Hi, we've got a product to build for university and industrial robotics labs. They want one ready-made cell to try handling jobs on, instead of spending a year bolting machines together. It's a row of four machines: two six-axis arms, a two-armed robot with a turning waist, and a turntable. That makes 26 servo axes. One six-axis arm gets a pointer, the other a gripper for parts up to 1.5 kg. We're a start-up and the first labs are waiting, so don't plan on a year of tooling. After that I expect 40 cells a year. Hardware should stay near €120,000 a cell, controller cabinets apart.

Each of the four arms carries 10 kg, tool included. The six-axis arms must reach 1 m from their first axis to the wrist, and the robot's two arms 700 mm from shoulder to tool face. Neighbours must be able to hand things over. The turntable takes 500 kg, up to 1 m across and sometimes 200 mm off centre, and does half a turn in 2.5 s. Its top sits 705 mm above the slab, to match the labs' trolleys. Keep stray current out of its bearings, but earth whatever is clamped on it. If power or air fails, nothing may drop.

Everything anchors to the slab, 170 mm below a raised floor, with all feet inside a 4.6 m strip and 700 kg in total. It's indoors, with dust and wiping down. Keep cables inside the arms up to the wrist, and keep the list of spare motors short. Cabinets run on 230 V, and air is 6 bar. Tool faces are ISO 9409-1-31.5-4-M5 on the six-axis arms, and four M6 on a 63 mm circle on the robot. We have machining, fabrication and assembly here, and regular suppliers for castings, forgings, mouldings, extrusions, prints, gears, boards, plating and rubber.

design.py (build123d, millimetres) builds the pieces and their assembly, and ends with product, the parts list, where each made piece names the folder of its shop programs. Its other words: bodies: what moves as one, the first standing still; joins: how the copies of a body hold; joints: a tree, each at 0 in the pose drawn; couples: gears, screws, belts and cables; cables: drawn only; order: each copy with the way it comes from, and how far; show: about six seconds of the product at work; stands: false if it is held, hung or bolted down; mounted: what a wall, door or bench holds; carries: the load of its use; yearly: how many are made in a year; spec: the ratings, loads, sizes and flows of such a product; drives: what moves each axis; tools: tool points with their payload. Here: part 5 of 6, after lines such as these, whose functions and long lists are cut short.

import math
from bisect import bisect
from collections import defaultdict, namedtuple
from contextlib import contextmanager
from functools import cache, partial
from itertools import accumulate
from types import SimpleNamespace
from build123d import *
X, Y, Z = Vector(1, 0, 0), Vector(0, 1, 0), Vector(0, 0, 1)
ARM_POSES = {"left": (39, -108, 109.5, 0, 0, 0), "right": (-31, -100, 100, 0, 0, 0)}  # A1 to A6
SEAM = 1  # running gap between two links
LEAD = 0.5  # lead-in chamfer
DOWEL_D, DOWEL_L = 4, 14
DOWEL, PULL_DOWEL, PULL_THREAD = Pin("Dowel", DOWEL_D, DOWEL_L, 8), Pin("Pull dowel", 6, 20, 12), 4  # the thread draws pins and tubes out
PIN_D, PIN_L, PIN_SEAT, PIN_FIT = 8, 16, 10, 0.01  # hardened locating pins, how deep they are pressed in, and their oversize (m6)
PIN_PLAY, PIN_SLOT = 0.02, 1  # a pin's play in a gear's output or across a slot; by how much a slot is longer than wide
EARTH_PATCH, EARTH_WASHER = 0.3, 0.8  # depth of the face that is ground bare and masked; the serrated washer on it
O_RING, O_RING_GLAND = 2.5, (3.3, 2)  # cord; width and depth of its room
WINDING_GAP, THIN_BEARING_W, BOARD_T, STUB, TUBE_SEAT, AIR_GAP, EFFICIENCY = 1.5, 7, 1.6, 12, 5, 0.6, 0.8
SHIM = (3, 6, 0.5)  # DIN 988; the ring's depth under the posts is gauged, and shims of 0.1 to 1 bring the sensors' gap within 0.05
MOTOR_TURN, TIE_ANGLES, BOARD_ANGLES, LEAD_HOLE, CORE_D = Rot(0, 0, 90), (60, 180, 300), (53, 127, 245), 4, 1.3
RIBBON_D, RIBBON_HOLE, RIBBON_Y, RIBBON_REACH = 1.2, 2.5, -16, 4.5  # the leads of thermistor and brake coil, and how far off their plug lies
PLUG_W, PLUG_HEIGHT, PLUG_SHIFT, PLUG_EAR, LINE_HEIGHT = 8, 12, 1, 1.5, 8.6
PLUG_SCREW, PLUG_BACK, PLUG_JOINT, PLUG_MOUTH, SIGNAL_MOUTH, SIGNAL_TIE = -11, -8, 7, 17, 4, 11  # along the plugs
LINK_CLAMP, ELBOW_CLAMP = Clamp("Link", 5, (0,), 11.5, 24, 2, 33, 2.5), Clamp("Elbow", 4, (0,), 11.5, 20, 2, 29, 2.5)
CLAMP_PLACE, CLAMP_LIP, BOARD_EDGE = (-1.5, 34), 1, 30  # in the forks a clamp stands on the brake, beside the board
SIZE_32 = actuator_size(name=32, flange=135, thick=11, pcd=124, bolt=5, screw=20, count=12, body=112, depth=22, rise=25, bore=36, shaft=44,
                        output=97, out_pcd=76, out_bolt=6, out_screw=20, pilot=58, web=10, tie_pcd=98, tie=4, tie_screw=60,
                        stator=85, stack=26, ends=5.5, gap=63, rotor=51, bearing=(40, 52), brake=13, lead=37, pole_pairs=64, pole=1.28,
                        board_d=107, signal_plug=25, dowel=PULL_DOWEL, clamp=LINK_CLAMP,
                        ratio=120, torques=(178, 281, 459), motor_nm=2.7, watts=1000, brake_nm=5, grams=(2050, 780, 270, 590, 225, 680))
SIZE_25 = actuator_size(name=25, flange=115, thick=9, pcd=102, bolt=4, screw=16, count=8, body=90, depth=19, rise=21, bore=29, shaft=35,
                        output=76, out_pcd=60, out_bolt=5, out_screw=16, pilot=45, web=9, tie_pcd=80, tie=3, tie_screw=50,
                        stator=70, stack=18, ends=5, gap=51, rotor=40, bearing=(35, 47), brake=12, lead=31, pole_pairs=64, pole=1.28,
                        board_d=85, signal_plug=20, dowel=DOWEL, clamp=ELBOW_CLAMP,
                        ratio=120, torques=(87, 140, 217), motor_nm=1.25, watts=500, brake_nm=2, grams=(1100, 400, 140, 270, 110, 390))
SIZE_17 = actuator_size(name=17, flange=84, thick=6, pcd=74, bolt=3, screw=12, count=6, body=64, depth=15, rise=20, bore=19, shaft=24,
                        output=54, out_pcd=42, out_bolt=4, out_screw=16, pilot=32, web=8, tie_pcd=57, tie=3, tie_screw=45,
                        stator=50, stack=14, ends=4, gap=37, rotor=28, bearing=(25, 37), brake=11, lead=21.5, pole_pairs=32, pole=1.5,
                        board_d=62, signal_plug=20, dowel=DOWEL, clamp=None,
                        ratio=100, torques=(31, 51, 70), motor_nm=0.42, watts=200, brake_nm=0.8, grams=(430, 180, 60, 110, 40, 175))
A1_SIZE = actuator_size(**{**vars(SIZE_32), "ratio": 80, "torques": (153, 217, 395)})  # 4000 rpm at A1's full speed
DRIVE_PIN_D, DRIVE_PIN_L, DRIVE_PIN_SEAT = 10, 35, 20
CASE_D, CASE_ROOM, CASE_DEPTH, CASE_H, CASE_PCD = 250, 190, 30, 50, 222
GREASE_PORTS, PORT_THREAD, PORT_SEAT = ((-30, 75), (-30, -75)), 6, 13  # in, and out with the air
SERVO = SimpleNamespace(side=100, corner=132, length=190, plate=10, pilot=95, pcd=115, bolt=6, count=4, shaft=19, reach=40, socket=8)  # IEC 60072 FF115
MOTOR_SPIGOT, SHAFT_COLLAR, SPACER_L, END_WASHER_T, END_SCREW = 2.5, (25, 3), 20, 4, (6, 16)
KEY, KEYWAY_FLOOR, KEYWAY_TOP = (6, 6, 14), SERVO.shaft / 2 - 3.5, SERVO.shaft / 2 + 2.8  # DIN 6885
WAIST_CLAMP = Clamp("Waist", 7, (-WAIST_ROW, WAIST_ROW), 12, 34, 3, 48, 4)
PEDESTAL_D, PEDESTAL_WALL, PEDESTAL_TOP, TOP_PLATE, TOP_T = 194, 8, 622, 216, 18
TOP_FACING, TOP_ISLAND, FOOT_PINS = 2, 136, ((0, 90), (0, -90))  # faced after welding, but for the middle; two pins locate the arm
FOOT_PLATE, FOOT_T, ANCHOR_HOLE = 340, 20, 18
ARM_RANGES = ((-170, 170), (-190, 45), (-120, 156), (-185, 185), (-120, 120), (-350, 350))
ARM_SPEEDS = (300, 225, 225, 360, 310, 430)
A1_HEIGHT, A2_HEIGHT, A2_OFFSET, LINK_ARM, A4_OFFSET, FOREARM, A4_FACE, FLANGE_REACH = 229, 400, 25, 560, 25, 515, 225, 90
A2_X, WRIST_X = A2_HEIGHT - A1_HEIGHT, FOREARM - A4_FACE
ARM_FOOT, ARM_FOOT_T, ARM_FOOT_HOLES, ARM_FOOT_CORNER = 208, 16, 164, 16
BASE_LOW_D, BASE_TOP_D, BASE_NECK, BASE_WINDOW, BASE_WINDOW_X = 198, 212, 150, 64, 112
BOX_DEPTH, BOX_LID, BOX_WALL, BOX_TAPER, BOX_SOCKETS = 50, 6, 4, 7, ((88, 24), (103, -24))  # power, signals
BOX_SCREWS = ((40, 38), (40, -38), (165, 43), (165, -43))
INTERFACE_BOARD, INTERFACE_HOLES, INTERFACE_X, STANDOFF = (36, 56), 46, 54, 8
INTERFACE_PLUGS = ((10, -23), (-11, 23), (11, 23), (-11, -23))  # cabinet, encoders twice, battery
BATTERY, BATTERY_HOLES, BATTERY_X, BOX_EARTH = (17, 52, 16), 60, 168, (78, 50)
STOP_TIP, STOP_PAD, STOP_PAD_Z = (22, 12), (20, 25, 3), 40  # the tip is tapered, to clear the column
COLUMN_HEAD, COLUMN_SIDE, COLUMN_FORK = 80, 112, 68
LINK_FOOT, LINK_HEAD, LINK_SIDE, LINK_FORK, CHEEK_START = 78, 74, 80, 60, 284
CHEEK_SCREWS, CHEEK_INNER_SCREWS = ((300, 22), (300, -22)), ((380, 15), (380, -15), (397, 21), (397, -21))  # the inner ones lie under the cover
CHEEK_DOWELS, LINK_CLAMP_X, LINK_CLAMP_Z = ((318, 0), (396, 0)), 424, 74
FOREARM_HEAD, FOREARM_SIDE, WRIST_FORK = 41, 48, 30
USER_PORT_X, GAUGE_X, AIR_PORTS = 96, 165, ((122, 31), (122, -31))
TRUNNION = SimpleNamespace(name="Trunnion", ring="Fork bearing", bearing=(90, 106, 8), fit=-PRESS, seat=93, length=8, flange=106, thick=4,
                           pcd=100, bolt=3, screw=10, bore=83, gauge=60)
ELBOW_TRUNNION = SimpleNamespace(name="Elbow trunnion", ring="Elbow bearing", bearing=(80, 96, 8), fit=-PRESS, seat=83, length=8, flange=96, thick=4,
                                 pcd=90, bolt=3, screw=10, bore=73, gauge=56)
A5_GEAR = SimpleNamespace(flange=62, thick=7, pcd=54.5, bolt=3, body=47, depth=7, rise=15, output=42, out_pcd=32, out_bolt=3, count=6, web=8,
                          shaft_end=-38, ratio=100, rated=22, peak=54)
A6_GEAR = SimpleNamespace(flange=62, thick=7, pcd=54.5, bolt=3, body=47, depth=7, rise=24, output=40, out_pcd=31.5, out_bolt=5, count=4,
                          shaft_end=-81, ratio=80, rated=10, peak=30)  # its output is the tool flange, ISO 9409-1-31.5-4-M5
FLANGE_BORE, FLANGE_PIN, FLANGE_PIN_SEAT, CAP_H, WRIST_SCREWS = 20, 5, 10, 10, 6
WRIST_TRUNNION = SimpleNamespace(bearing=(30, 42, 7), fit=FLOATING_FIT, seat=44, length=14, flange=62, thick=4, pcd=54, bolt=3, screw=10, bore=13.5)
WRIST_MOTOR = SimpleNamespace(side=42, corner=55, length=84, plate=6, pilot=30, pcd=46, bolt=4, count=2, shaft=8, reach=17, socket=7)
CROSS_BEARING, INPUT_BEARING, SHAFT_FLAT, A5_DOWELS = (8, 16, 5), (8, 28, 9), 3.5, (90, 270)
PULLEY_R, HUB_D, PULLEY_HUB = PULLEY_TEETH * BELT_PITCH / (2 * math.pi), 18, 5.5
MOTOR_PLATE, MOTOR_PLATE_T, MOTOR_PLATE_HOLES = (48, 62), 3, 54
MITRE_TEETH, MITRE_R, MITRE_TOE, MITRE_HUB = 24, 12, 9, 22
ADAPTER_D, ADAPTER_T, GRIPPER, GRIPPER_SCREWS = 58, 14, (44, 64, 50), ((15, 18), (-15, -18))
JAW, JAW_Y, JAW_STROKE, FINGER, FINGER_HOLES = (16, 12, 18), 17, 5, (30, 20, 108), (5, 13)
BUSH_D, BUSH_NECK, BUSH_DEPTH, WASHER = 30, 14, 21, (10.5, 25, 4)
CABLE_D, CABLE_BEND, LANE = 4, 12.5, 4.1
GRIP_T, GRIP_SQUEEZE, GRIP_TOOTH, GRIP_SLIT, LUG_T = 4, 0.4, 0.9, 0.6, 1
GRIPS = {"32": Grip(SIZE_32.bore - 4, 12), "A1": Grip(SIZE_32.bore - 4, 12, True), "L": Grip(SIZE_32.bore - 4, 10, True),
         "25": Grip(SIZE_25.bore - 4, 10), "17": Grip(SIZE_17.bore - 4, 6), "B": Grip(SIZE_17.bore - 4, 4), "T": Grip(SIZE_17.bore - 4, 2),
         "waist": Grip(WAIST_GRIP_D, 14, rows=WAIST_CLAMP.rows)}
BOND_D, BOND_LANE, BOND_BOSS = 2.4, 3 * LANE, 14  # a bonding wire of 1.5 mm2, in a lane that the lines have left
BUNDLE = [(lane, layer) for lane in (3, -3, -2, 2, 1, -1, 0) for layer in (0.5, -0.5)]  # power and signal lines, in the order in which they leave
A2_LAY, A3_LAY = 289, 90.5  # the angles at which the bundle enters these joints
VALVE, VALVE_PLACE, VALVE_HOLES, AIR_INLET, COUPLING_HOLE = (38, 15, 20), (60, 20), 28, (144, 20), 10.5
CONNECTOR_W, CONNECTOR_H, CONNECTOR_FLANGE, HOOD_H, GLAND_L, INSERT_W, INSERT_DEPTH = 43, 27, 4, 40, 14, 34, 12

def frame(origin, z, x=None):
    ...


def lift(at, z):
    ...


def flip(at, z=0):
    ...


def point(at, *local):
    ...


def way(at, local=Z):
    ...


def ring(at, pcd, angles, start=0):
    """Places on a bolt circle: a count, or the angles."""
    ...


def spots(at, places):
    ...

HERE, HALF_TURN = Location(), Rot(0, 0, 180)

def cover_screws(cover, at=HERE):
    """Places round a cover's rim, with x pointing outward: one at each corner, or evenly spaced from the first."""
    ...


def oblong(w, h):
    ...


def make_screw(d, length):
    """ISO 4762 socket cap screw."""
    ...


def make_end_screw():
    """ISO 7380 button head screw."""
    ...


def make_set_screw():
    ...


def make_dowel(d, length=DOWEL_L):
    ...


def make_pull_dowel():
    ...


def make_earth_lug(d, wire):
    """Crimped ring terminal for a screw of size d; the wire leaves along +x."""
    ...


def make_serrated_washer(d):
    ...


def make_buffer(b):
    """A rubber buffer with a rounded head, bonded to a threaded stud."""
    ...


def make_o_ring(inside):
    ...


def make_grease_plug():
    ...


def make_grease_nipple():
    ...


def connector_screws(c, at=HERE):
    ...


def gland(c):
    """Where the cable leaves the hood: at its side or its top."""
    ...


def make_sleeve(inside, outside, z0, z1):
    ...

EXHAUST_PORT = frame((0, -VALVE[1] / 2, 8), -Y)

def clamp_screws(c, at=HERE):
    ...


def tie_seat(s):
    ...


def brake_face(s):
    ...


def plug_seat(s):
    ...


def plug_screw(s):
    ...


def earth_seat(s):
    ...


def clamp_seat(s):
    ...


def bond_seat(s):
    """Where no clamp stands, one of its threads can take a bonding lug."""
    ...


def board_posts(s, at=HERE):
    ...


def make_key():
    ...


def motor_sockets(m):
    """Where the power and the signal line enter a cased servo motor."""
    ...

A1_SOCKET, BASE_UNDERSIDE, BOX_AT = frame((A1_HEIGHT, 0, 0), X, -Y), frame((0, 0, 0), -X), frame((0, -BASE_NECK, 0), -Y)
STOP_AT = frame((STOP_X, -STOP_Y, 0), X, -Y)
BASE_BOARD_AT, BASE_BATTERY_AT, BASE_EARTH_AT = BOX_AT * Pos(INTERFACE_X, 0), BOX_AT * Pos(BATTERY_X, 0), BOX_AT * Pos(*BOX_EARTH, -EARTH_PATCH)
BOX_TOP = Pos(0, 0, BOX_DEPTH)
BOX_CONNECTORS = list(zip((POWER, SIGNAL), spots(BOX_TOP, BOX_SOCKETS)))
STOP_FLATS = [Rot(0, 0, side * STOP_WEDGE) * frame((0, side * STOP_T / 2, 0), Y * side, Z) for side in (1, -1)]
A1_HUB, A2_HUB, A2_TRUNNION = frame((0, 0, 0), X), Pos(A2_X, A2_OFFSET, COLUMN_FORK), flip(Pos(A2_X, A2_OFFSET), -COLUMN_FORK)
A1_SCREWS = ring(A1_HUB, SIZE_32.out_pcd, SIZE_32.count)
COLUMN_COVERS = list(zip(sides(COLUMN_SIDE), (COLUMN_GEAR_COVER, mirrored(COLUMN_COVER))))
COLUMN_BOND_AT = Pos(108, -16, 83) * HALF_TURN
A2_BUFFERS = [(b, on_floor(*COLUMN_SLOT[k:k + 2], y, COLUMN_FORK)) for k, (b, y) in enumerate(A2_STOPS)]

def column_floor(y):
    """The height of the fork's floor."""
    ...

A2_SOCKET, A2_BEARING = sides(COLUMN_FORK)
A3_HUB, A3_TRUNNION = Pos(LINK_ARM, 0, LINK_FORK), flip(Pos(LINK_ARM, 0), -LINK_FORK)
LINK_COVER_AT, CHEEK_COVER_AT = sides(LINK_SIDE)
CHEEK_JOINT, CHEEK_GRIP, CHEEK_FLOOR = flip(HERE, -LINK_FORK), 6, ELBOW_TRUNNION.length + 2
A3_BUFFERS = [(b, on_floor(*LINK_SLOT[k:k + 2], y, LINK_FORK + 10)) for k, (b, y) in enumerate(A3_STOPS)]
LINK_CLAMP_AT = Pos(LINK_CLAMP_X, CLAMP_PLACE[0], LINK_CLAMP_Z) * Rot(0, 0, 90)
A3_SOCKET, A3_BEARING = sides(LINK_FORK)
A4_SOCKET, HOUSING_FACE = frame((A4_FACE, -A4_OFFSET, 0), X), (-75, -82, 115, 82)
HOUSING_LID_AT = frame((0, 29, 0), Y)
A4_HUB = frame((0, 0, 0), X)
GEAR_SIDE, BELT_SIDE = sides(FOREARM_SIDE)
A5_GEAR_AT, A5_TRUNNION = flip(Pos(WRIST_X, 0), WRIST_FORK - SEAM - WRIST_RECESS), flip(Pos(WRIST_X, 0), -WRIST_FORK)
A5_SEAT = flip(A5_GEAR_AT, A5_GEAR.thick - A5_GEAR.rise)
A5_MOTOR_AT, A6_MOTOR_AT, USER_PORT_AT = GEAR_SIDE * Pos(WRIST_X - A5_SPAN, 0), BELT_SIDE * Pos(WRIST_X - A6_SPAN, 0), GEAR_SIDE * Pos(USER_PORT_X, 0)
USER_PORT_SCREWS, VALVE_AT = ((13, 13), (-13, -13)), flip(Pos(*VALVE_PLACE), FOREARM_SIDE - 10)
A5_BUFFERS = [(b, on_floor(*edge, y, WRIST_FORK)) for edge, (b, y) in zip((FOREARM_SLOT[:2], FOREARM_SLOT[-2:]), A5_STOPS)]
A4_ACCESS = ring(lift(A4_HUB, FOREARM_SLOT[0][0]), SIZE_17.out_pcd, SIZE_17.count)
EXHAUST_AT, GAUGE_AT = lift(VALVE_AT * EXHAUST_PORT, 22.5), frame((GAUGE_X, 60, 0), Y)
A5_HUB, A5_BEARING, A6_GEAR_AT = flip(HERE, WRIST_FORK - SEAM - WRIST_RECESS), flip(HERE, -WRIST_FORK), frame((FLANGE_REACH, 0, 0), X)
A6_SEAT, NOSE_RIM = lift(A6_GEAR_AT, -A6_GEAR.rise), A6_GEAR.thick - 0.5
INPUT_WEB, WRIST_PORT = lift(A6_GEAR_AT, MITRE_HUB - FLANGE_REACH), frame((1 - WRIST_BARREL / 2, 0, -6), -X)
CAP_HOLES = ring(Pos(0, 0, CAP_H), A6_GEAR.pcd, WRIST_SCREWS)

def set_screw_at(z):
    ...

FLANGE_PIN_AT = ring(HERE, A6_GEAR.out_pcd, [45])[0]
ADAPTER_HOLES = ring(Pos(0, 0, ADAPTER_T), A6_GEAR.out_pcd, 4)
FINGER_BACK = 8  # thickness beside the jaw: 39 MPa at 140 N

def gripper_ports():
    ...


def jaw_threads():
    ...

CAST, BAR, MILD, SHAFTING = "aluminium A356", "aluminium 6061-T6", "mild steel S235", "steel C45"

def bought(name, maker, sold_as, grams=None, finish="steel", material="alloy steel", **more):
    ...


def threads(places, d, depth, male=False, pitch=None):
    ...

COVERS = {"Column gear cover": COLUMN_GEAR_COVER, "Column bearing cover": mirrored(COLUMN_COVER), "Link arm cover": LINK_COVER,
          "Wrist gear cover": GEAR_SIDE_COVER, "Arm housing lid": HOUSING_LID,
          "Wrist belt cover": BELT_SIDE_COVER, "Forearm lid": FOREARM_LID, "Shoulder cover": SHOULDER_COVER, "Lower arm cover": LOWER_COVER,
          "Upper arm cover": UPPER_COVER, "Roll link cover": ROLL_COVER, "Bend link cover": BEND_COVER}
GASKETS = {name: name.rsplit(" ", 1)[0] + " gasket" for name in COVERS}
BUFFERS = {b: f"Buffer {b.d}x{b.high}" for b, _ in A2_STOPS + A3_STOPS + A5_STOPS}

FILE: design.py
for b, name in BUFFERS.items():
    bought(name, partial(make_buffer, b), f"stop buffer {b.d} x {b.high}, polyurethane 90 Shore A, M{b.bolt} stud", math.ceil(b.d ** 2 * b.high / 700),
           "light grey rubber", "rubber", threads=threads([HERE], b.bolt, 2 * b.bolt, True))
for name, inside in {"Case O-ring": CASE_ROOM, "Motor O-ring": SERVO.pilot - 2 * O_RING}.items():
    bought(name, partial(make_o_ring, inside), f"O-ring {inside:g} x {O_RING}, nbr", round(inside / 50), "black rubber", "rubber NBR")
bought("Grease plug", make_grease_plug, "screw plug M6 with collar and bonded seal", 3, "zinc steel", threads=threads([HERE], PORT_THREAD, 6, True))
bought("Grease nipple", make_grease_nipple, "grease nipple DIN 71412 A M6", 3, "zinc steel", threads=threads([HERE], PORT_THREAD, 6, True))
for d, wire, area in ((2.5, CORE_D, 0.5), (4, CABLE_D, 4), (8, CABLE_D, 4)):
    bought(f"Earth lug M{d}", partial(make_earth_lug, d, wire), f"ring terminal M{d} for a {area} mm2 earth wire",
           round(d * wire / 10, 1), "tin", "copper")
for d in (2.5, 4):
    bought(f"Bonding lug M{d}", partial(make_earth_lug, d, BOND_D), f"ring terminal M{d} for a 1.5 mm2 earth wire", d / 4, "tin", "copper")
for d in (4, 8):
    bought(f"Serrated washer M{d}", partial(make_serrated_washer, d), f"serrated lock washer DIN 6798 A for M{d}", d * d / 80, "zinc steel")
bought("Locating pin", partial(make_dowel, PIN_D + PIN_FIT, PIN_L), f"hardened dowel pin ISO 8734, {PIN_D} m6 x {PIN_L}", 6)
bought("Drive pin", partial(make_dowel, DRIVE_PIN_D - PIN_PLAY, DRIVE_PIN_L), f"dowel pin ISO 2338, {DRIVE_PIN_D} h8 x {DRIVE_PIN_L}", 21)
bought("Key", make_key, "parallel key DIN6885 A {} x {} x {}, steel C45".format(*KEY), 3.6, material=SHAFTING)
bought("Washer", partial(make_sleeve, *WASHER[:2], 0, WASHER[2]), "heavy washer DIN 7349 for M10, hardened", 13, "zinc steel")
bought("Flange pin", partial(make_dowel, FLANGE_PIN - PIN_PLAY), f"dowel pin ISO 2338, {FLANGE_PIN} h8 x {DOWEL_L}", 2.1)
bought("Dowel", partial(make_dowel, DOWEL_D - PIN_PLAY), f"dowel pin ISO 2338, {DOWEL_D} h8 x {DOWEL_L}", 1.4)
bought(PULL_DOWEL.name, make_pull_dowel, f"hardened dowel pin with inner thread, {PULL_DOWEL.d} h7 x {PULL_DOWEL.length}", 3.8)
bought("Shim", partial(make_sleeve, *SHIM[:2], 0, SHIM[2]), "shim ring {} x {} x {}, steel, DIN 988".format(*SHIM), 0.1)
bought("End screw", make_end_screw, "ISO7380 M{}x{}".format(*END_SCREW))
bought("Set screw", make_set_screw, "ISO4026 M3x5")


# ======== Putting it together. put() places copies, and notes their body and their step of the order.

PLACES, BODIES = defaultdict(list), defaultdict(list, ground=[])
ORDER, JOINS, JOINTS, COUPLES, DRIVES, TOOLS, CABLES, MOUNTED = ([] for _ in range(8))
BENCHES = [ORDER]


def listed(vector):
    return [round(v, 5) for v in vector]


def place(name, link, at):
    PLACES[name].append(at)
    BODIES[link].append(f"{name}-{len(PLACES[name])}")
    return BODIES[link][-1]


def step(copies, *moves, **how):
    """One step of the order; the moves lead from the copies' place outward."""
    if len(moves) == 1:
        how.update({"from": listed(moves[0].normalized()), "travel": round(moves[0].length)})
    elif moves:
        how["path"] = [listed(move) for move in moves]
    BENCHES[-1].append({"put": list(copies), **how})


def put(name, link, at, *moves, **how):
    copies = [place(name, link, a) for a in (at if isinstance(at, list) else [at])]
    step(copies, *moves, **how)
    return copies if isinstance(at, list) else copies[0]


@contextmanager
def aside(name, *moves):
    """What is put inside is built on a bench, and then goes in as one."""
    BENCHES.append([])
    yield
    ORDER.append({"group": name, "steps": BENCHES.pop()})
    step([f"@{name}"], *moves)


def screws(d, length, link, places, *moves):
    # Class 12.9, with medium threadlocker, which the joins leave out
    name = f"Screw M{d}x{length}"
    bought(name, partial(make_screw, d, length), f"ISO4762 M{d}x{length}")
    return put(name, link, places, *(moves or [way(places[0]) * (length + 60)]))


def join(how, *copies):
    JOINS.extend([a, b, how] for a, b in zip(copies, copies[1:]))


def hinge(name, on, moves, at, axis, limits=None, angle=0):
    JOINTS.append({"name": name, "type": "hinge", "on": on, "moves": moves, "at": listed(at.position), "axis": listed(axis),
                   **({"range": [v - angle for v in limits]} if limits else {})})


def bearing(name, inner_link, outer_link, at, move):
    rings = place(f"{name} inner ring", inner_link, at), place(f"{name} outer ring", outer_link, at)
    step(rings, move)
    return rings


def fit_cover(name, link, at, casting):
    cover = COVERS[name]
    join("glue", put(GASKETS[name], link, at, way(at) * 60), last(casting))  # self-adhesive
    put(name, link, at, way(at) * 60)
    screws(cover.bolt, cover.seat + 2 * cover.bolt, link, cover_screws(cover, lift(at, cover.seat)))


def fit_actuator(joint, s, holder, at, driven, out_at, axis, speed, lay, grip=None, rides=False):
    """Builds an actuator and screws it into the link that holds it; it rides if that link is the one that moves.
    lay: the angle of the bundle on the output, or None if the cable tube follows later; grip: its name, if it isn't the size's usual one."""
    rotor_link, out, motor = f"{joint} rotor", way(at), at * MOTOR_TURN
    with aside(f"{joint} actuator", out * 140):
        housing = put(f"Motor housing {s.name}", holder, motor)
        inner, outer = bearing(f"Rotor bearing {s.name}", rotor_link, holder, lift(motor, s.rear + 1), out * 60)
        stator = put(f"Stator {s.name}", holder, motor, out * 60)
        with aside(rotor_link, out * 80):  # bonded against its shoulder and cured; a mandrel through the bore then guides it into the stator
            shaft = put(f"Rotor shaft {s.name}", rotor_link, motor)
            rotor = put(f"Rotor {s.name}", rotor_link, motor, out * -70)
        gear = place(f"Gear housing {s.gear}", holder, at), place(f"Gear output {s.gear}", driven,
                out_at), place(f"Wave generator {s.gear}", rotor_link, at)
        step(gear, out * 40)
        brake = [place(f"{name} {s.name}", link, motor) for name, link in (("Brake", holder), ("Brake hub", rotor_link), ("Brake disc", rotor_link))]
        step(brake, out * -40)
        screws(s.tie, s.tie_screw, holder, [flip(a, tie_seat(s)) for a in ring(motor, s.tie_pcd, TIE_ANGLES)])
        magnet = put(f"Magnet ring {s.name}", rotor_link, motor, out * -20)
        put("Motor plug", holder, motor * plug_seat(s), out * -20)
        put("Earth lug M2.5", holder, motor * earth_seat(s), out * -20)  # on the brake's bare zinc
        screws(2.5, 6, holder, [motor * lift(plug_screw(s), PLUG_EAR), motor * lift(earth_seat(s), LUG_T)])
        if grip and GRIPS[grip].bond:
            put("Bonding lug M2.5", holder, motor * bond_seat(s), out * -20)
            screws(2.5, 6, holder, [motor * lift(bond_seat(s), LUG_T)])
        put("Shim", holder, board_posts(s, motor), out * -20)
        put(f"Encoder board {s.name}", holder, flip(motor, s.board), out * -20)
        screws(2.5, 6, holder, [lift(post, SHIM[2] + BOARD_T) for post in board_posts(s, motor)])
        if lay is not None:
            fit_cable_tube(joint, s, driven, out_at, lay, grip)
    screws(s.bolt, s.screw, holder, ring(lift(at, s.thick - s.rise), s.pcd, s.count, s.half_pitch))
    join("glue", stator, housing, outer)
    join("glue", rotor, shaft, magnet)
    join("press", gear[2], shaft, inner)
    join("press", shaft, brake[1])
    hinge(rotor_link, holder, rotor_link, at, axis)
    COUPLES.append({"follows": rotor_link, "drive": joint, "ratio": s.ratio if rides else -s.ratio, "between": [gear[2], gear[1]], "unit": True})
    DRIVES.append({"joint": joint, "by": [stator, rotor], "rated": s.rated, "peak": s.peak, "speed": speed, "brake": True})
    phases = route(motor, (s.lead, 0, s.stack_end - s.ends), (s.lead, 0, s.brake_end + 4))
    cable([(holder, phases)], LEAD_HOLE - 0.4, "brown plastic")  # the three phases, in a glass-silicone sleeve
    socket, lug = motor * plug_seat(s), motor * earth_seat(s)
    earth = [*route(socket, (3, PLUG_BACK, 6), (3, -15, 6)), *route(lug, (s.lead - 5.5, 0, 1.9), (8, 0, 1.9))]
    cable([(holder, earth)], CORE_D, "#9ab61e plastic", 4)
    ribbon = route(motor * brake_face(s) * Pos(s.ribbon, RIBBON_Y), (0, 0, s.brake_end - s.stack_end + s.ends), (0, 0, LINE_HEIGHT),
                   (-RIBBON_REACH, 0, LINE_HEIGHT))
    cable([(holder, ribbon)], RIBBON_D, "grey plastic", 3 * RIBBON_D)  # from the winding's thermistor, and from the brake coil, to the board


def last(name):
    return f"{name}-{len(PLACES[name])}"


def fit_cable_tube(joint, s, link, at, lay, grip=None):
    """The tube centres the next link on the output, and the dowel clocks it."""
    pin = put(s.dowel.name, link, ring(lift(at, -s.dowel.seat), s.out_pcd, [s.half_pitch])[0], way(at) * 90)
    with aside(f"{joint} cable tube", way(at) * 170):
        tube = put(f"Cable tube {s.name}", link, at)
        join("press", put(f"Cable bush {s.name}", link, lift(at, s.tail), way(at) * -20), tube)
    # The grip is slipped over the lines and pushed home once they are threaded
    rubber = put(f"Cable grip {grip or s.name}", link, lift(at, s.web - 1 - LEAD - GRIP_T) * Rot(0, 0, lay), way(at) * 70)
    join("press", rubber, tube)
    # Tube and dowel slide home by hand in anaerobic retaining compound of medium strength, so no press force passes the gear's bearing.
    join("glue", tube, last(f"Gear output {s.gear}"), pin)


def fit_clamp(name, c, link, at, *moves):
    """Insert and bridge are closed round the lines outside, and slid along them to their seat."""
    with aside(f"{name} clamp", *moves):
        put(f"{c.name} clamp bridge", link, at)
        put(f"{c.name} clamp insert", link, at * frame((0, GRIP_T / 2, c.high), -Y), way(at) * -40)
    screws(c.bolt, 12 if c is WAIST_CLAMP else 10, link, clamp_screws(c, lift(at, 2 * c.bolt)))


def fit_fork_clamp(joint, s, link, at):
    """It goes in through the support bearing, and over the board."""
    seat = at * MOTOR_TURN * clamp_seat(s)
    fit_clamp(joint, s.clamp, link, seat, way(seat) * 10, way(seat, -Y) * 10, way(seat) * 90)


def fit_bond(link, seat, corners, holder, at, mouth):
    """A link that houses no actuator is earthed by a wire of its own: along corners to the grip, through the cable tube, and from the place
    mouth in its bush to the brake of the actuator at at."""
    lug, motor = lift(seat, EARTH_WASHER), at * MOTOR_TURN
    put("Serrated washer M4", link, seat, way(seat) * 60)
    put("Bonding lug M4", link, lug, way(seat) * 60)
    screws(4, 10, link, [lift(lug, LUG_T)])
    near = [*route(lug, (9, 0, BOND_D), (24, 0, BOND_D)), *corners]
    far = [*route(flip(motor, SIZE_32.tail), (*mouth, 0), (*mouth, 22)), *route(motor * bond_seat(SIZE_32), (28, 0, BOND_D), (8, 0, BOND_D))]
    cable([(link, near), (holder, far)], BOND_D, "#9ab61e plastic", 8)


def bolt_to_output(s, link, at, grip=None, way_out=None):
    """Screws through a link's hub; way_out gives the moves by which they reach a closed link."""
    heads = ring(lift(at, grip or s.web), s.out_pcd, s.count)
    for batch in [[head] for head in heads] if way_out else [heads]:
        screws(s.out_bolt, s.out_screw, link, batch, *(way_out(batch[0]) if way_out else []))


def through_window(link_at, up, middle, out):
    """Up off the hub, across to the middle of the link, and out at its window."""
    return lambda at: [way(at) * up, point(link_at, *middle) - point(at, 0, 0, up), way(link_at, out) * 90]


def fit_buffers(buffers, link, link_at):
    for b, at in buffers:
        put(BUFFERS[b], link, link_at * at, way(link_at * at) * 20)


def fit_bungs(name, link, places, casting):
    for bung in put(name, link, places, way(places[0]) * 30):
        join("press", bung, last(casting))


def fit_fork_bearing(t, cheek, inner_link, at, casting):
    _, outer = bearing(t.ring, cheek, inner_link, lift(at, -SEAM - t.bearing[2]), way(at) * 20)
    join("press", outer, casting)


def fit_trunnion(t, cheek, at):
    put(t.name, cheek, at, way(at) * 70)
    screws(t.bolt, t.screw, cheek, ring(lift(at, t.length + t.thick), t.pcd, 4, 45))


def fit_sockets(places, wall):
    put("Panel socket", "ground", places, way(places[0]) * 30)
    put("Socket nut", "ground", [flip(at, -wall) for at in places], way(places[0]) * -60)


def fit_connectors(connectors, screw):
    for c, at in connectors:
        step([place(f"{c.name} {part}", "ground", at) for part in ("socket", "hood")], way(at) * 30)
        screws(4, screw, "ground", connector_screws(c, lift(at, CONNECTOR_FLANGE)))


def plug_in(sockets):
    """Plugs, with their cables down to the slab and off toward the cabinet."""
    put("Cable plug", "ground", sockets, way(sockets[0]) * 30)
    for at, out, y in zip(sockets, (116, 100), (-7, 7)):
        cable([("ground", route(at, (0, 0, 52), (0, 0, out), (y, 8 - at.position.Z, out), (y, 8 - at.position.Z, 180)))], 12, "black rubber", 38)


def fit_earth(d, length, at, lead):
    """The machine's protective earth, on a screw of its own; lead: the corners of its wire."""
    lug = lift(at, EARTH_WASHER)
    put(f"Serrated washer M{d}", "ground", at, way(at) * 30)
    put(f"Earth lug M{d}", "ground", lug, way(at) * 30)
    screws(d, length, "ground", [lift(lug, LUG_T)])
    cable([("ground", [*route(lug, (d + 6, 0, 3.2), (d + 28, 0, 3.2)), *lead])], finish="#9ab61e plastic")

def fit_interface_board(at, battery, socket):
    """The board and the encoders' battery. Its leads go to the signal socket, where the encoders' supply cores join the signal lines."""
    posts = ring(at, INTERFACE_HOLES, 2, 90)
    put("Standoff", "ground", posts, way(at) * 20)
    put("Interface board", "ground", lift(at, STANDOFF), way(at) * 20)
    screws(3, 6, "ground", [lift(post, STANDOFF + BOARD_T) for post in posts])
    put("Battery pack", "ground", battery, way(at) * 20)
    screws(3, 6, "ground", ring(lift(battery, 2), BATTERY_HOLES, 2, 90))
    *plugs, cell_plug = spots(lift(at, STANDOFF + BOARD_T), INTERFACE_PLUGS)
    for plug, y in zip(plugs, (-8, 0, 8)):
        cable([("ground", [*route(plug, (0, 0, 3), (0, 0, 13)), *route(socket, (-26, y, -INSERT_DEPTH - 10), (-26, y, -INSERT_DEPTH))])],
              2.6, "grey plastic", 8)
    for x, colour in ((-0.6, "red"), (0.6, "black")):
        cable([("ground", [*route(cell_plug, (0, x, 3), (0, x, 12)), *route(battery, (0, x - 20, BATTERY[2] + 6), (0, x - 20, BATTERY[2]))])],
              1, f"{colour} plastic", 4)


# ---- Cables

def cable(runs, d=CABLE_D, finish="orange plastic", bend=CABLE_BEND):
    """runs: (link, corner points); every corner is rounded."""
    through = []
    for link, points in runs:
        ways = [(b - a).normalized() for a, b in zip(points, points[1:])]
        marks = [(points[0], ways[0])]
        for corner, before, after in zip(points[1:], ways, ways[1:]):
            back = bend * math.tan(math.radians(before.get_angle(after)) / 2)
            marks += [(corner - before * back, before), (corner + after * back, after)]
        marks.append((points[-1], ways[-1]))
        through += [[link, listed(p), listed(w)] for (p, w), (q, _) in zip(marks, [(None, None), *marks]) if q is None or (p - q).dot(w) > 0.8]
    CABLES.append({"d": d, "finish": finish, "through": through})


def strand(points, across):
    """The same corners, moved sideways by across, which follows every bend."""
    ways = [(b - a).normalized() for a, b in zip(points, points[1:])]
    out = [points[0] + across]
    for corner, before, after in zip(points[1:], ways, ways[1:]):
        mitre = (before + after).normalized()
        out.append(corner + across - before * (across.dot(mitre) / before.dot(mitre)))
        across -= mitre * (2 * across.dot(mitre))
    return [*out, points[-1] + across]


def harness(starts, links):
    """starts: the first points of each line. links: (link, the corners of the way through it, the direction in which the lines lie side by
    side, the ends in it). An end is (how many of those corners it shares, its own points)."""
    cables = [[] for _ in BUNDLE]
    for link, points, across, ends in links:
        above = across.cross(points[1] - points[0]).normalized()
        lanes = [strand(points, (across * a + above * b) * LANE) for a, b in BUNDLE[-len(cables):]]
        if link == "ground":
            lanes, ends = [start + lane for start, lane in zip(starts, lanes)], [(shared + 2, *rest) for shared, *rest in ends]
        for runs, lane, (shared, own, *finish) in zip(cables, lanes, ends):
            cable([*runs, (link, lane[:shared] + own)], CABLE_D, *finish)
        cables = [[*runs, (link, lane)] for runs, lane in zip(cables, lanes)][len(ends):]


def from_sockets(connectors, across, length):
    """The power lines start behind the first connector, and the signal lines behind the second."""
    return [[p + across * lane * LANE for p in route(connectors[layer < 0][1], (0, 0, -INSERT_DEPTH), (0, 0, -INSERT_DEPTH - length))]
            for lane, layer in BUNDLE]


def route(at, *points):
    return [point(at, *p) for p in points]


def to_plugs(at, s, shared, *corners):
    """The ends of an actuator's power and signal line. A corner is (share of the plug's distance from the axis, distance along the plug,
    height over the plug); the last lies in line with it."""
    rear = flip(at * MOTOR_TURN, s.brake_end - LINE_HEIGHT)
    return [(shared, route(rear, *((x * share, y, z) for share, y, z in corners), (x, mouth, 0)), finish)
            for x, mouth, finish in ((s.lead + PLUG_SHIFT, PLUG_MOUTH, "orange plastic"), (s.signal, SIGNAL_MOUTH, "green plastic"))]


def fork_exit(at, s):
    """In a fork the lines bow out of the bush into the trunnion's bore, and pass the clamp on the brake. The joint's own two, in the lane
    beside the clamped ones, loop through that bore to their plugs. Gives the corners of the way, and the ends of these two."""
    rear, (x, y), c = at * MOTOR_TURN * brake_face(s), CLAMP_PLACE, s.clamp
    middle, own, plug = x + (c.lanes + 1) % 2 * LANE / 2, x + (c.lanes + 1) * LANE / 2, s.lead + PLUG_SHIFT
    power = route(rear, (own, LANE / 2, 23), (plug - 23.5, 30, 17.5), (plug, 30, LINE_HEIGHT), (plug, PLUG_MOUTH, LINE_HEIGHT))
    signal = route(rear, (own, -LANE / 2, 34), (s.signal + 14.5, 24, 29), (s.signal, 24, LINE_HEIGHT), (s.signal, SIGNAL_MOUTH, LINE_HEIGHT))
    return (route(rear, (middle, 0, -4), (middle, 0, 22), (middle, y - 8, c.high), (middle, y + 7, c.high)),
            [(1, power, "orange plastic"), (1, signal, "green plastic")])


def into(at, length):
    return route(at, (0, 0, length), (0, 0, 0))


# ---- Six-axis arms

def build_pedestal(side, x):
    with aside(f"{side} pedestal", Z * 100):
        foot = put("Pedestal foot", "ground", Pos(x, 0))
        tube = put("Pedestal tube", "ground", Pos(x, 0, FOOT_T), Z * 50)
        head = put("Pedestal head", "ground", Pos(x, 0, PEDESTAL_TOP - TOP_T), Z * 50)
    join("weld", foot, tube, head)  # MAG fillet welds
    for pin in put("Locating pin", "ground", spots(Pos(x, 0, PEDESTAL_TOP - PIN_SEAT), FOOT_PINS), Z * 30):
        join("press", pin, head)
    MOUNTED.append(foot)


def fit_pulley(link, at):
    pulley = put("Pulley", link, at, way(at) * 30)
    put("Set screw", link, at * set_screw_at(3), way(at, X) * 8)
    return pulley


def fit_wrist_motor(joint, forearm, at, belt, driven_pulley, follows, gear, speed):
    link, out = f"{joint} motor", way(at)
    with aside(link, out * 110):
        case, shaft = place("Wrist motor", forearm, at), place("Wrist motor shaft", link, at)
        step([case, shaft])
        put("Motor plate", forearm, at, out * 30)
        screws(4, 8, forearm, ring(lift(at, MOTOR_PLATE_T), WRIST_MOTOR.pcd, 2, 45))
        pulley = fit_pulley(link, lift(at, MOTOR_PLATE_T))
    screws(3, 10, forearm, ring(lift(at, MOTOR_PLATE_T), MOTOR_PLATE_HOLES, 2, 90))
    # The endless belt is walked over the flanges with the motor slid in, and is then tensioned
    belt = put(belt, forearm, lift(at, MOTOR_PLATE_T + PULLEY_HUB + 1.2), in_place="wound")
    hinge(link, forearm, link, at, out)
    COUPLES.append({"follows": link, "drive": follows, "between": [pulley, driven_pulley], "belt": belt})
    DRIVES.append({"joint": joint, "by": [case, shaft], "rated": gear.rated, "peak": gear.peak, "speed": speed, "brake": True})


def fit_mitre_gear(link, at):
    gear = put("Mitre gear", link, at, way(at) * -30)
    put("Set screw", link, at * set_screw_at(MITRE_HUB - 4.5), way(at, X) * 20)
    return gear


def build_wrist(side, forearm, fore, angles):
    a5, a6, wrist, flange = (f"{side} {name}" for name in ("A5", "A6", "wrist", "flange"))
    a5_input, a6_input, cross = f"{a5} input", f"{a6} input", f"{side} cross shaft"
    hand = fore * Pos(WRIST_X, 0) * Rot(0, 0, angles[0])
    nose, gear_at, pin_at = hand * A6_GEAR_AT, fore * A5_GEAR_AT, fore * A5_TRUNNION
    tool, ahead, left = nose * Rot(0, 0, angles[1]), way(hand, X), way(fore)
    with aside(wrist, ahead * 100):
        put("Wrist body", wrist, hand)
        put("Grease plug", wrist, hand * WRIST_PORT, ahead * -20)  # the mitre pair runs in 30 g of grease, shut in by the sealed bearings
    bend = place("Bend gear housing", forearm, gear_at), place("Bend gear output", wrist, hand * A5_HUB), place("Bend gear input", a5_input, gear_at)
    step(bend, left * 50)
    screws(3, 12, forearm, ring(fore * lift(A5_SEAT, A5_GEAR.thick), A5_GEAR.pcd, WRIST_SCREWS, 30))
    for dowel in put("Dowel", wrist, ring(hand * lift(A5_HUB, -DOWEL.seat), A5_GEAR.out_pcd, A5_DOWELS), left * -90):
        join("glue", dowel, bend[1])  # retaining compound
    # The spigot centres the wrist; the slots' flanks take what the screws' friction leaves of the peak.
    screws(3, 16, wrist, ring(hand * lift(A5_HUB, A5_GEAR.web), A5_GEAR.out_pcd, A5_GEAR.count))
    t, axle = WRIST_TRUNNION, lift(pin_at, -WRIST_FORK) * Rot(0, 0, 180 / MITRE_TEETH)
    with aside(f"{a5} trunnion", left * -70):
        pin = put("Wrist trunnion", forearm, pin_at)
        inner, _ = bearing("Wrist bearing", forearm, wrist, lift(pin_at, -SEAM - THIN_BEARING_W), left * 20)
        near = bearing("Cross bearing", cross, forearm, lift(axle, MITRE_HUB), left * 20)
        with aside(cross, left * -60):  # a sleeve then pushes on both rings of the far bearing, and an anvil backs the near one's inner ring
            shaft = put("Cross shaft", cross, axle)
            far = bearing("Cross bearing", cross, forearm, lift(axle, FOREARM_SIDE - CROSS_BEARING[2]), left * 60)
        mitre = fit_mitre_gear(cross, axle)
        cross_pulley = fit_pulley(cross, lift(axle, FOREARM_SIDE + MOTOR_PLATE_T))
    screws(t.bolt, t.screw, forearm, ring(lift(pin_at, t.length + t.thick), t.pcd, 4, 45))
    with aside(f"{a6} gear", ahead * 90):
        roll = place("Flange gear housing", wrist, nose), place("Flange gear output", flange, tool), place("Flange gear input", a6_input, nose)
        step(roll)
        steady = bearing("Input bearing", a6_input, wrist, hand * INPUT_WEB, ahead * -40)
        driven_mitre = fit_mitre_gear(a6_input, lift(nose, -FLANGE_REACH))
    cap = hand * lift(A6_SEAT, A6_GEAR.thick)
    put("Wrist cap", wrist, cap, ahead * 30)
    screws(3, 20, wrist, [lift(cap * at, -3) for at in CAP_HOLES])
    join("press", inner, pin, near[1])
    join("press", pin, far[1])
    join("press", near[0], shaft, far[0])
    join("glue", steady[0], roll[2])  # it slides on in retaining compound: a press would load the gear's own bearings
    hinge(a5, forearm, wrist, hand, left, ARM_RANGES[4], angles[0])
    hinge(a6, wrist, flange, nose, ahead, ARM_RANGES[5], angles[1])
    hinge(a5_input, forearm, a5_input, gear_at, left)
    hinge(a6_input, wrist, a6_input, nose, ahead)
    hinge(cross, wrist, cross, axle, -left)
    COUPLES.append({"follows": a5_input, "drive": a5, "ratio": -A5_GEAR.ratio, "between": [bend[2], bend[1]], "unit": True})
    COUPLES.append({"follows": a6_input, "drive": a6, "ratio": -A6_GEAR.ratio, "between": [roll[2], roll[1]], "unit": True})
    COUPLES.append({"follows": cross, "drive": a6_input, "ratio": -1, "between": [mitre, driven_mitre]})
    bend_pulley = fit_pulley(a5_input, fore * lift(GEAR_SIDE * Pos(WRIST_X, 0), MOTOR_PLATE_T))
    fit_wrist_motor(a5, forearm, fore * A5_MOTOR_AT, "Bend belt", bend_pulley, a5_input, A5_GEAR, ARM_SPEEDS[4])
    fit_wrist_motor(a6, forearm, fore * A6_MOTOR_AT, "Flange belt", cross_pulley, cross, A6_GEAR, ARM_SPEEDS[5])
    DRIVES[-1]["with"] = a5  # A5 rolls the mitre pair too; the controller makes that good, and the couples leave it out
    join("glue", put("Flange pin", flange, tool * lift(FLANGE_PIN_AT, -FLANGE_PIN_SEAT), ahead * 20), roll[1])  # retaining compound
    TOOLS.append({"on": roll[1], "at": listed(tool.position), "payload_kg": 10})
    return flange, tool


def build_gripper(flange, tool, forearm, fore):
    out, at = way(tool), lift(tool, ADAPTER_T)
    put("Gripper adapter", flange, tool, out * 30)
    screws(5, 16, flange, [lift(tool * hole_at, -5.5) for hole_at in ADAPTER_HOLES])
    jaws = {name: at * Rot(0, 0, turn) * Pos(0, JAW_Y, GRIPPER[2]) for name, turn in (("near jaw", 0), ("far jaw", 180))}
    case, *moving = place("Gripper body", flange, at), *(place("Gripper jaw", name, jaw) for name, jaw in jaws.items())
    step([case, *moving], out * 40)
    screws(4, 20, flange, spots(lift(at, 12), GRIPPER_SCREWS))
    for (name, jaw), copy in zip(jaws.items(), moving):
        put("Finger", name, jaw * Pos(0, JAW[1] / 2, 0.5), out * 40)
        screws(3, 16, name, [lift(jaw * hole_at, FINGER_BACK) for hole_at in jaw_threads()])
        JOINTS.append({"name": name, "type": "slide", "on": flange, "moves": name, "at": listed(jaw.position),
                       "axis": listed(way(jaw, -Y)), "range": [0, JAW_STROKE]})
        DRIVES.append({"joint": name, "by": [case, copy], "rated": 140, "peak": 140, "speed": 200, "brake": False})
    ports = [at * port for port in gripper_ports()]
    put("Air fitting", flange, ports, way(ports[0]) * 20)
    # With these hoses on, the controller keeps A6 within a half turn each way; the range listed is the bare arm's
    for port, (x, y), high in zip(ports, AIR_PORTS, (130, 142)):
        loop = route(fore * GEAR_SIDE, (x, y, 14), (x, y, 42), (WRIST_X, -high + 20, 10))
        cable([(forearm, loop), (flange, [point(port, 0, 0, high - 20) - out * 45, *route(port, (0, 0, high - 20), (0, 0, 15))])],
              finish="black rubber", bend=36)


def build_arm(side, x):
    angles, facing = ARM_POSES[side], -math.copysign(1, x)
    a1, a2, a3, a4, column, link_arm, housing, forearm = (f"{side} {name}"
            for name in ("A1", "A2", "A3", "A4", "column", "link arm", "arm housing", "forearm"))
    base = frame((x, 0, PEDESTAL_TOP), Y * facing, Z)
    col = base * Pos(A1_HEIGHT, 0) * Rot(angles[0], 0, 0)
    link = col * Pos(A2_X, A2_OFFSET) * Rot(0, 0, angles[1] + 90)
    elbow = link * Pos(LINK_ARM, 0) * Rot(0, 0, angles[2])
    fore = elbow * Pos(A4_FACE, -A4_OFFSET) * Rot(angles[3], 0, 0)
    left, ahead = way(col), way(fore, X)
    for k, (joint, on, moves, at, axis) in enumerate(((a1, "ground", column, col, Z), (a2, column, link_arm, link, left),
            (a3, link_arm, housing, elbow, left), (a4, housing, forearm, fore, ahead))):
        hinge(joint, on, moves, at, axis, ARM_RANGES[k], angles[k])

    build_pedestal(side, x)
    put("Arm base", "ground", base, Z * 50)
    screws(10, 30, "ground", spots(Pos(x, 0, PEDESTAL_TOP + ARM_FOOT_T), oblong(ARM_FOOT_HOLES, ARM_FOOT_HOLES)))
    box = base * BOX_AT
    connectors, inlet = [(c, box * at) for c, at in BOX_CONNECTORS], box * Pos(*AIR_INLET, BOX_DEPTH)
    (_, power), (_, signal) = connectors
    fit_interface_board(base * BASE_BOARD_AT, base * BASE_BATTERY_AT, signal)
    fit_earth(4, 10, base * BASE_EARTH_AT, route(power, (22, 12, -28), (20, 12, -INSERT_DEPTH)))
    join("glue", put("Box gasket", "ground", box, way(box) * 60), last("Arm base"))
    with aside(f"{side} connector box", way(box) * 60):
        put("Connector box", "ground", box)
        fit_connectors(connectors, 10)
        put("Air coupling", "ground", inlet, way(box) * 30)
        put("Coupling nut", "ground", flip(inlet, -BOX_LID), way(box) * -60)
    screws(4, 60, "ground", spots(box * BOX_TOP, BOX_SCREWS))

    fit_actuator(a1, A1_SIZE, "ground", base * A1_SOCKET, column, col * A1_HUB, Z, ARM_SPEEDS[0], 180, "A1")
    post = put("Stop block", "ground", base * STOP_AT, Z * 100)
    join("glue", post, last("Arm base"))  # retaining compound keeps it in; the socket takes the blow
    for flat in STOP_FLATS:
        pad_at = base * STOP_AT * flat * Pos(STOP_PAD_Z, 0)
        join("glue", put("Stop pad", "ground", pad_at, way(pad_at) * 20), post)
    put("Rotating column", column, col, Z * 60)
    bolt_to_output(SIZE_32, column, col * A1_HUB)
    for plug in put("Blanking plug", column, [col * lift(at, column_floor(at.position.Y) + 1) for at in A1_SCREWS], Z * 230):
        join("press", plug, last("Rotating column"))
    fit_buffers(A2_BUFFERS, column, col)
    rise = ((9, 0, 0), (40, 0, 0), (40, 0, 70), (56, 0, 99))  # the lines' way from A1 to the column's gear side
    fit_bond(column, col * COLUMN_BOND_AT, route(col * Pos(0, -BOND_LANE), *rise[::-1]), "ground", base * A1_SOCKET, (0, BOND_LANE))

    with aside(link_arm, way(link, X) * 200):
        casting = put("Link arm", link_arm, link)
        fit_fork_bearing(TRUNNION, column, link_arm, col * A2_TRUNNION, casting)
        fit_actuator(a2, SIZE_32, link_arm, link * A2_SOCKET, column, col * A2_HUB, left, ARM_SPEEDS[1], None, rides=True)
    fit_cable_tube(a2, SIZE_32, column, col * A2_HUB, A2_LAY)
    bolt_to_output(SIZE_32, column, col * A2_HUB)
    fit_fork_clamp(a2, SIZE_32, link_arm, link * A2_SOCKET)
    fit_trunnion(TRUNNION, column, col * A2_TRUNNION)
    fit_buffers(A3_BUFFERS, link_arm, link)

    with aside(housing, left * -100):
        fit_fork_bearing(ELBOW_TRUNNION, link_arm, housing, link * A3_TRUNNION, put("Arm housing", housing, elbow))
        fit_actuator(a3, SIZE_25, housing, elbow * A3_SOCKET, link_arm, link * A3_HUB, left, ARM_SPEEDS[2], A3_LAY, rides=True)
    bolt_to_output(SIZE_25, link_arm, link * A3_HUB)
    fit_clamp(link_arm, LINK_CLAMP, link_arm, link * LINK_CLAMP_AT, left * 40)
    fit_fork_clamp(a3, SIZE_25, housing, elbow * A3_SOCKET)
    for pin in put("Locating pin", link_arm, spots(link * lift(CHEEK_JOINT, -PIN_SEAT), CHEEK_DOWELS), left * -30):
        join("press", pin, casting)
    put("Fork cheek", link_arm, link, left * -40)
    fit_trunnion(ELBOW_TRUNNION, link_arm, link * A3_TRUNNION)  # it lines the cheek up before that is screwed down
    screws(6, 20, link_arm, spots(link * lift(CHEEK_JOINT, CHEEK_GRIP), CHEEK_SCREWS + CHEEK_INNER_SCREWS))

    fit_actuator(a4, SIZE_17, housing, elbow * A4_SOCKET, forearm, fore * A4_HUB, ahead, ARM_SPEEDS[3], 0)
    put("Forearm", forearm, fore, ahead * 50)
    bolt_to_output(SIZE_17, forearm, fore * A4_HUB, way_out=lambda at: [ahead * 340])
    fit_bungs("Forearm bung", forearm, [fore * lift(at, -0.7) for at in A4_ACCESS], "Forearm")
    fit_buffers(A5_BUFFERS, forearm, fore)
    put("Air coupling", forearm, spots(fore * GEAR_SIDE, AIR_PORTS), way(fore) * 30)  # they seal on the hoses, and not on the casting
    for port in spots(fore * lift(GEAR_SIDE, -8), AIR_PORTS):
        put("Coupling nut", forearm, flip(port), *through_window(fore, 12, (A6_MOTOR_AT.position.X, 0, 20), -Z)(flip(port)))
    flange, tool = build_wrist(side, forearm, fore, angles[4:])
    valve = fore * VALVE_AT
    put("Solenoid valve", forearm, valve, way(valve) * 110)
    screws(3, 12, forearm, ring(lift(valve, 7), VALVE_HOLES, 2), way(valve) * 110)
    put("User port", forearm, fore * USER_PORT_AT, way(fore) * 30)
    screws(3, 10, forearm, spots(fore * lift(USER_PORT_AT, 4), USER_PORT_SCREWS))
    fit_cover("Arm housing lid", housing, elbow * HOUSING_LID_AT, "Arm housing")
    fit_cover("Column gear cover", column, col * COLUMN_COVERS[0][0], "Rotating column")
    fit_cover("Column bearing cover", column, col * COLUMN_COVERS[1][0], "Rotating column")
    fit_cover("Link arm cover", link_arm, link * LINK_COVER_AT, "Link arm")
    fit_cover("Link arm cover", link_arm, link * CHEEK_COVER_AT, "Fork cheek")
    for name, at in (("Wrist gear cover", GEAR_SIDE), ("Wrist belt cover", BELT_SIDE), ("Forearm lid", BELT_SIDE)):
        fit_cover(name, forearm, fore * at, "Forearm")
    if side == "right":
        build_gripper(flange, tool, forearm, fore)
    else:
        put("Pointer", flange, tool, way(tool) * 30)  # the second gripper, which can take its place, comes loose and isn't drawn
        screws(5, 12, flange, ring(lift(tool, 5), A6_GEAR.out_pcd, 4))

    (from_a2, a2_ends), (from_a3, a3_ends) = fork_exit(link * A2_SOCKET, SIZE_32), fork_exit(elbow * A3_SOCKET, SIZE_25)
    hose = route(valve, (-VALVE[0] / 2 + 11, 0, 40), (-VALVE[0] / 2 + 11, 0, VALVE[2]))
    starts, over = from_sockets(connectors, Z, 10), LINK_CLAMP_Z + LINK_CLAMP.high
    starts[-2] = route(inlet, (0, 0, -16), (0, 0, -24))  # the hose
    # Grips and clamps hold the lines. Bows give the 6 mm that the outer lanes need at the end of a joint's range.
    # A2's and A3's twist ends at the clamp on their brakes; from A2's the lines run taut, clear of the walls, to a second under the cover.
    harness(starts,
            [("ground", route(base, (BASE_WINDOW_X, -BASE_NECK, 0), (BASE_WINDOW_X, -122, 0), (66, -76, 0), (66, 0, 0), (A1_HEIGHT + SIZE_32.tail, 0, 0)),
              Z, to_plugs(base * A1_SOCKET, SIZE_32, 2, (1, 60, 0))),
             (column, route(col, *rise, (A2_X, A2_OFFSET, rise[-1][2]), (A2_X, A2_OFFSET, COLUMN_FORK + 9)), way(col, -Y), []),
             (link_arm, from_a2 + route(link, (366, CLAMP_PLACE[0], 48), (394, CLAMP_PLACE[0], over), (LINK_CLAMP_X + 12, CLAMP_PLACE[0], over),
                                        (LINK_ARM, 0, over), (LINK_ARM, 0, LINK_FORK + 8)), way(link, -Y), a2_ends),
             (housing, from_a3 + route(elbow, (58, 0, -34), (96, -A4_OFFSET, 0), (A4_FACE + SIZE_17.tail, -A4_OFFSET, 0)),
              way(elbow, -Y), a3_ends + to_plugs(elbow * A4_SOCKET, SIZE_17, 5, (1, 32, 36), (1, 32, 0))),
             (forearm, route(fore, (7, 0, 0), (30, 0, 0)), way(fore, -Y),
              [(2, route(fore * at * socket, (-reach, 0, 21), (0, 0, 21), (0, 0, 0)), f"{colour} plastic")
               for at, reach in ((A5_MOTOR_AT, 90), (A6_MOTOR_AT, 22)) for socket, colour in zip(motor_sockets(WRIST_MOTOR), ("orange", "green"))]
              + [(2, hose, "blue plastic"), (2, into(fore * flip(USER_PORT_AT, -10), 40), "grey plastic")])])
    cable([(forearm, [point(valve * EXHAUST_PORT, 0, 0, -4), point(fore * EXHAUST_AT, 0, 0, 1)])], finish="blue plastic")  # it exhausts outside
    for x, (port_x, y) in zip((0, 8), AIR_PORTS):
        level = FOREARM_SIDE - 48 - x
        cable([(forearm, [*route(valve, (x, 0, VALVE[2]), (x, 0, 40 + x)), *route(fore, (90, y + math.copysign(2, y), level), (port_x, y, level),
                (port_x, y, FOREARM_SIDE - 16))])], finish="blue plastic")
    for y, colour in ((-1.5, "red"), (0, "black"), (1.5, "white")):  # the solenoids' leads, to the user line
        cable([(forearm, [*route(valve, (VALVE[0] / 2, y, 14), (VALVE[0] / 2 + 14, y, 14)), point(fore * USER_PORT_AT, -y, 5, -10)])],
              1.2, f"{colour} plastic", 5)
    drop, low = -PEDESTAL_D / 2 - 24, FOOT_T + 8 - PEDESTAL_TOP
    for (c, at), y in zip(connectors, (8, -8)):  # to the cabinet, down the pedestal
        lead = route(at * gland(c), (0, 0, GLAND_L), (0, 0, GLAND_L + 3 * c.cable))[:2 - c.side_entry]
        out = (base.inverse() * Pos(lead[-1])).position
        cable([("ground", [*lead, *route(base, (-4, out.Y, out.Z), (-4, drop, y), (-150, drop + 14, y), (low, drop + 14, y), (low, drop - 90, y))])],
              c.cable, "black rubber", 3 * c.cable)
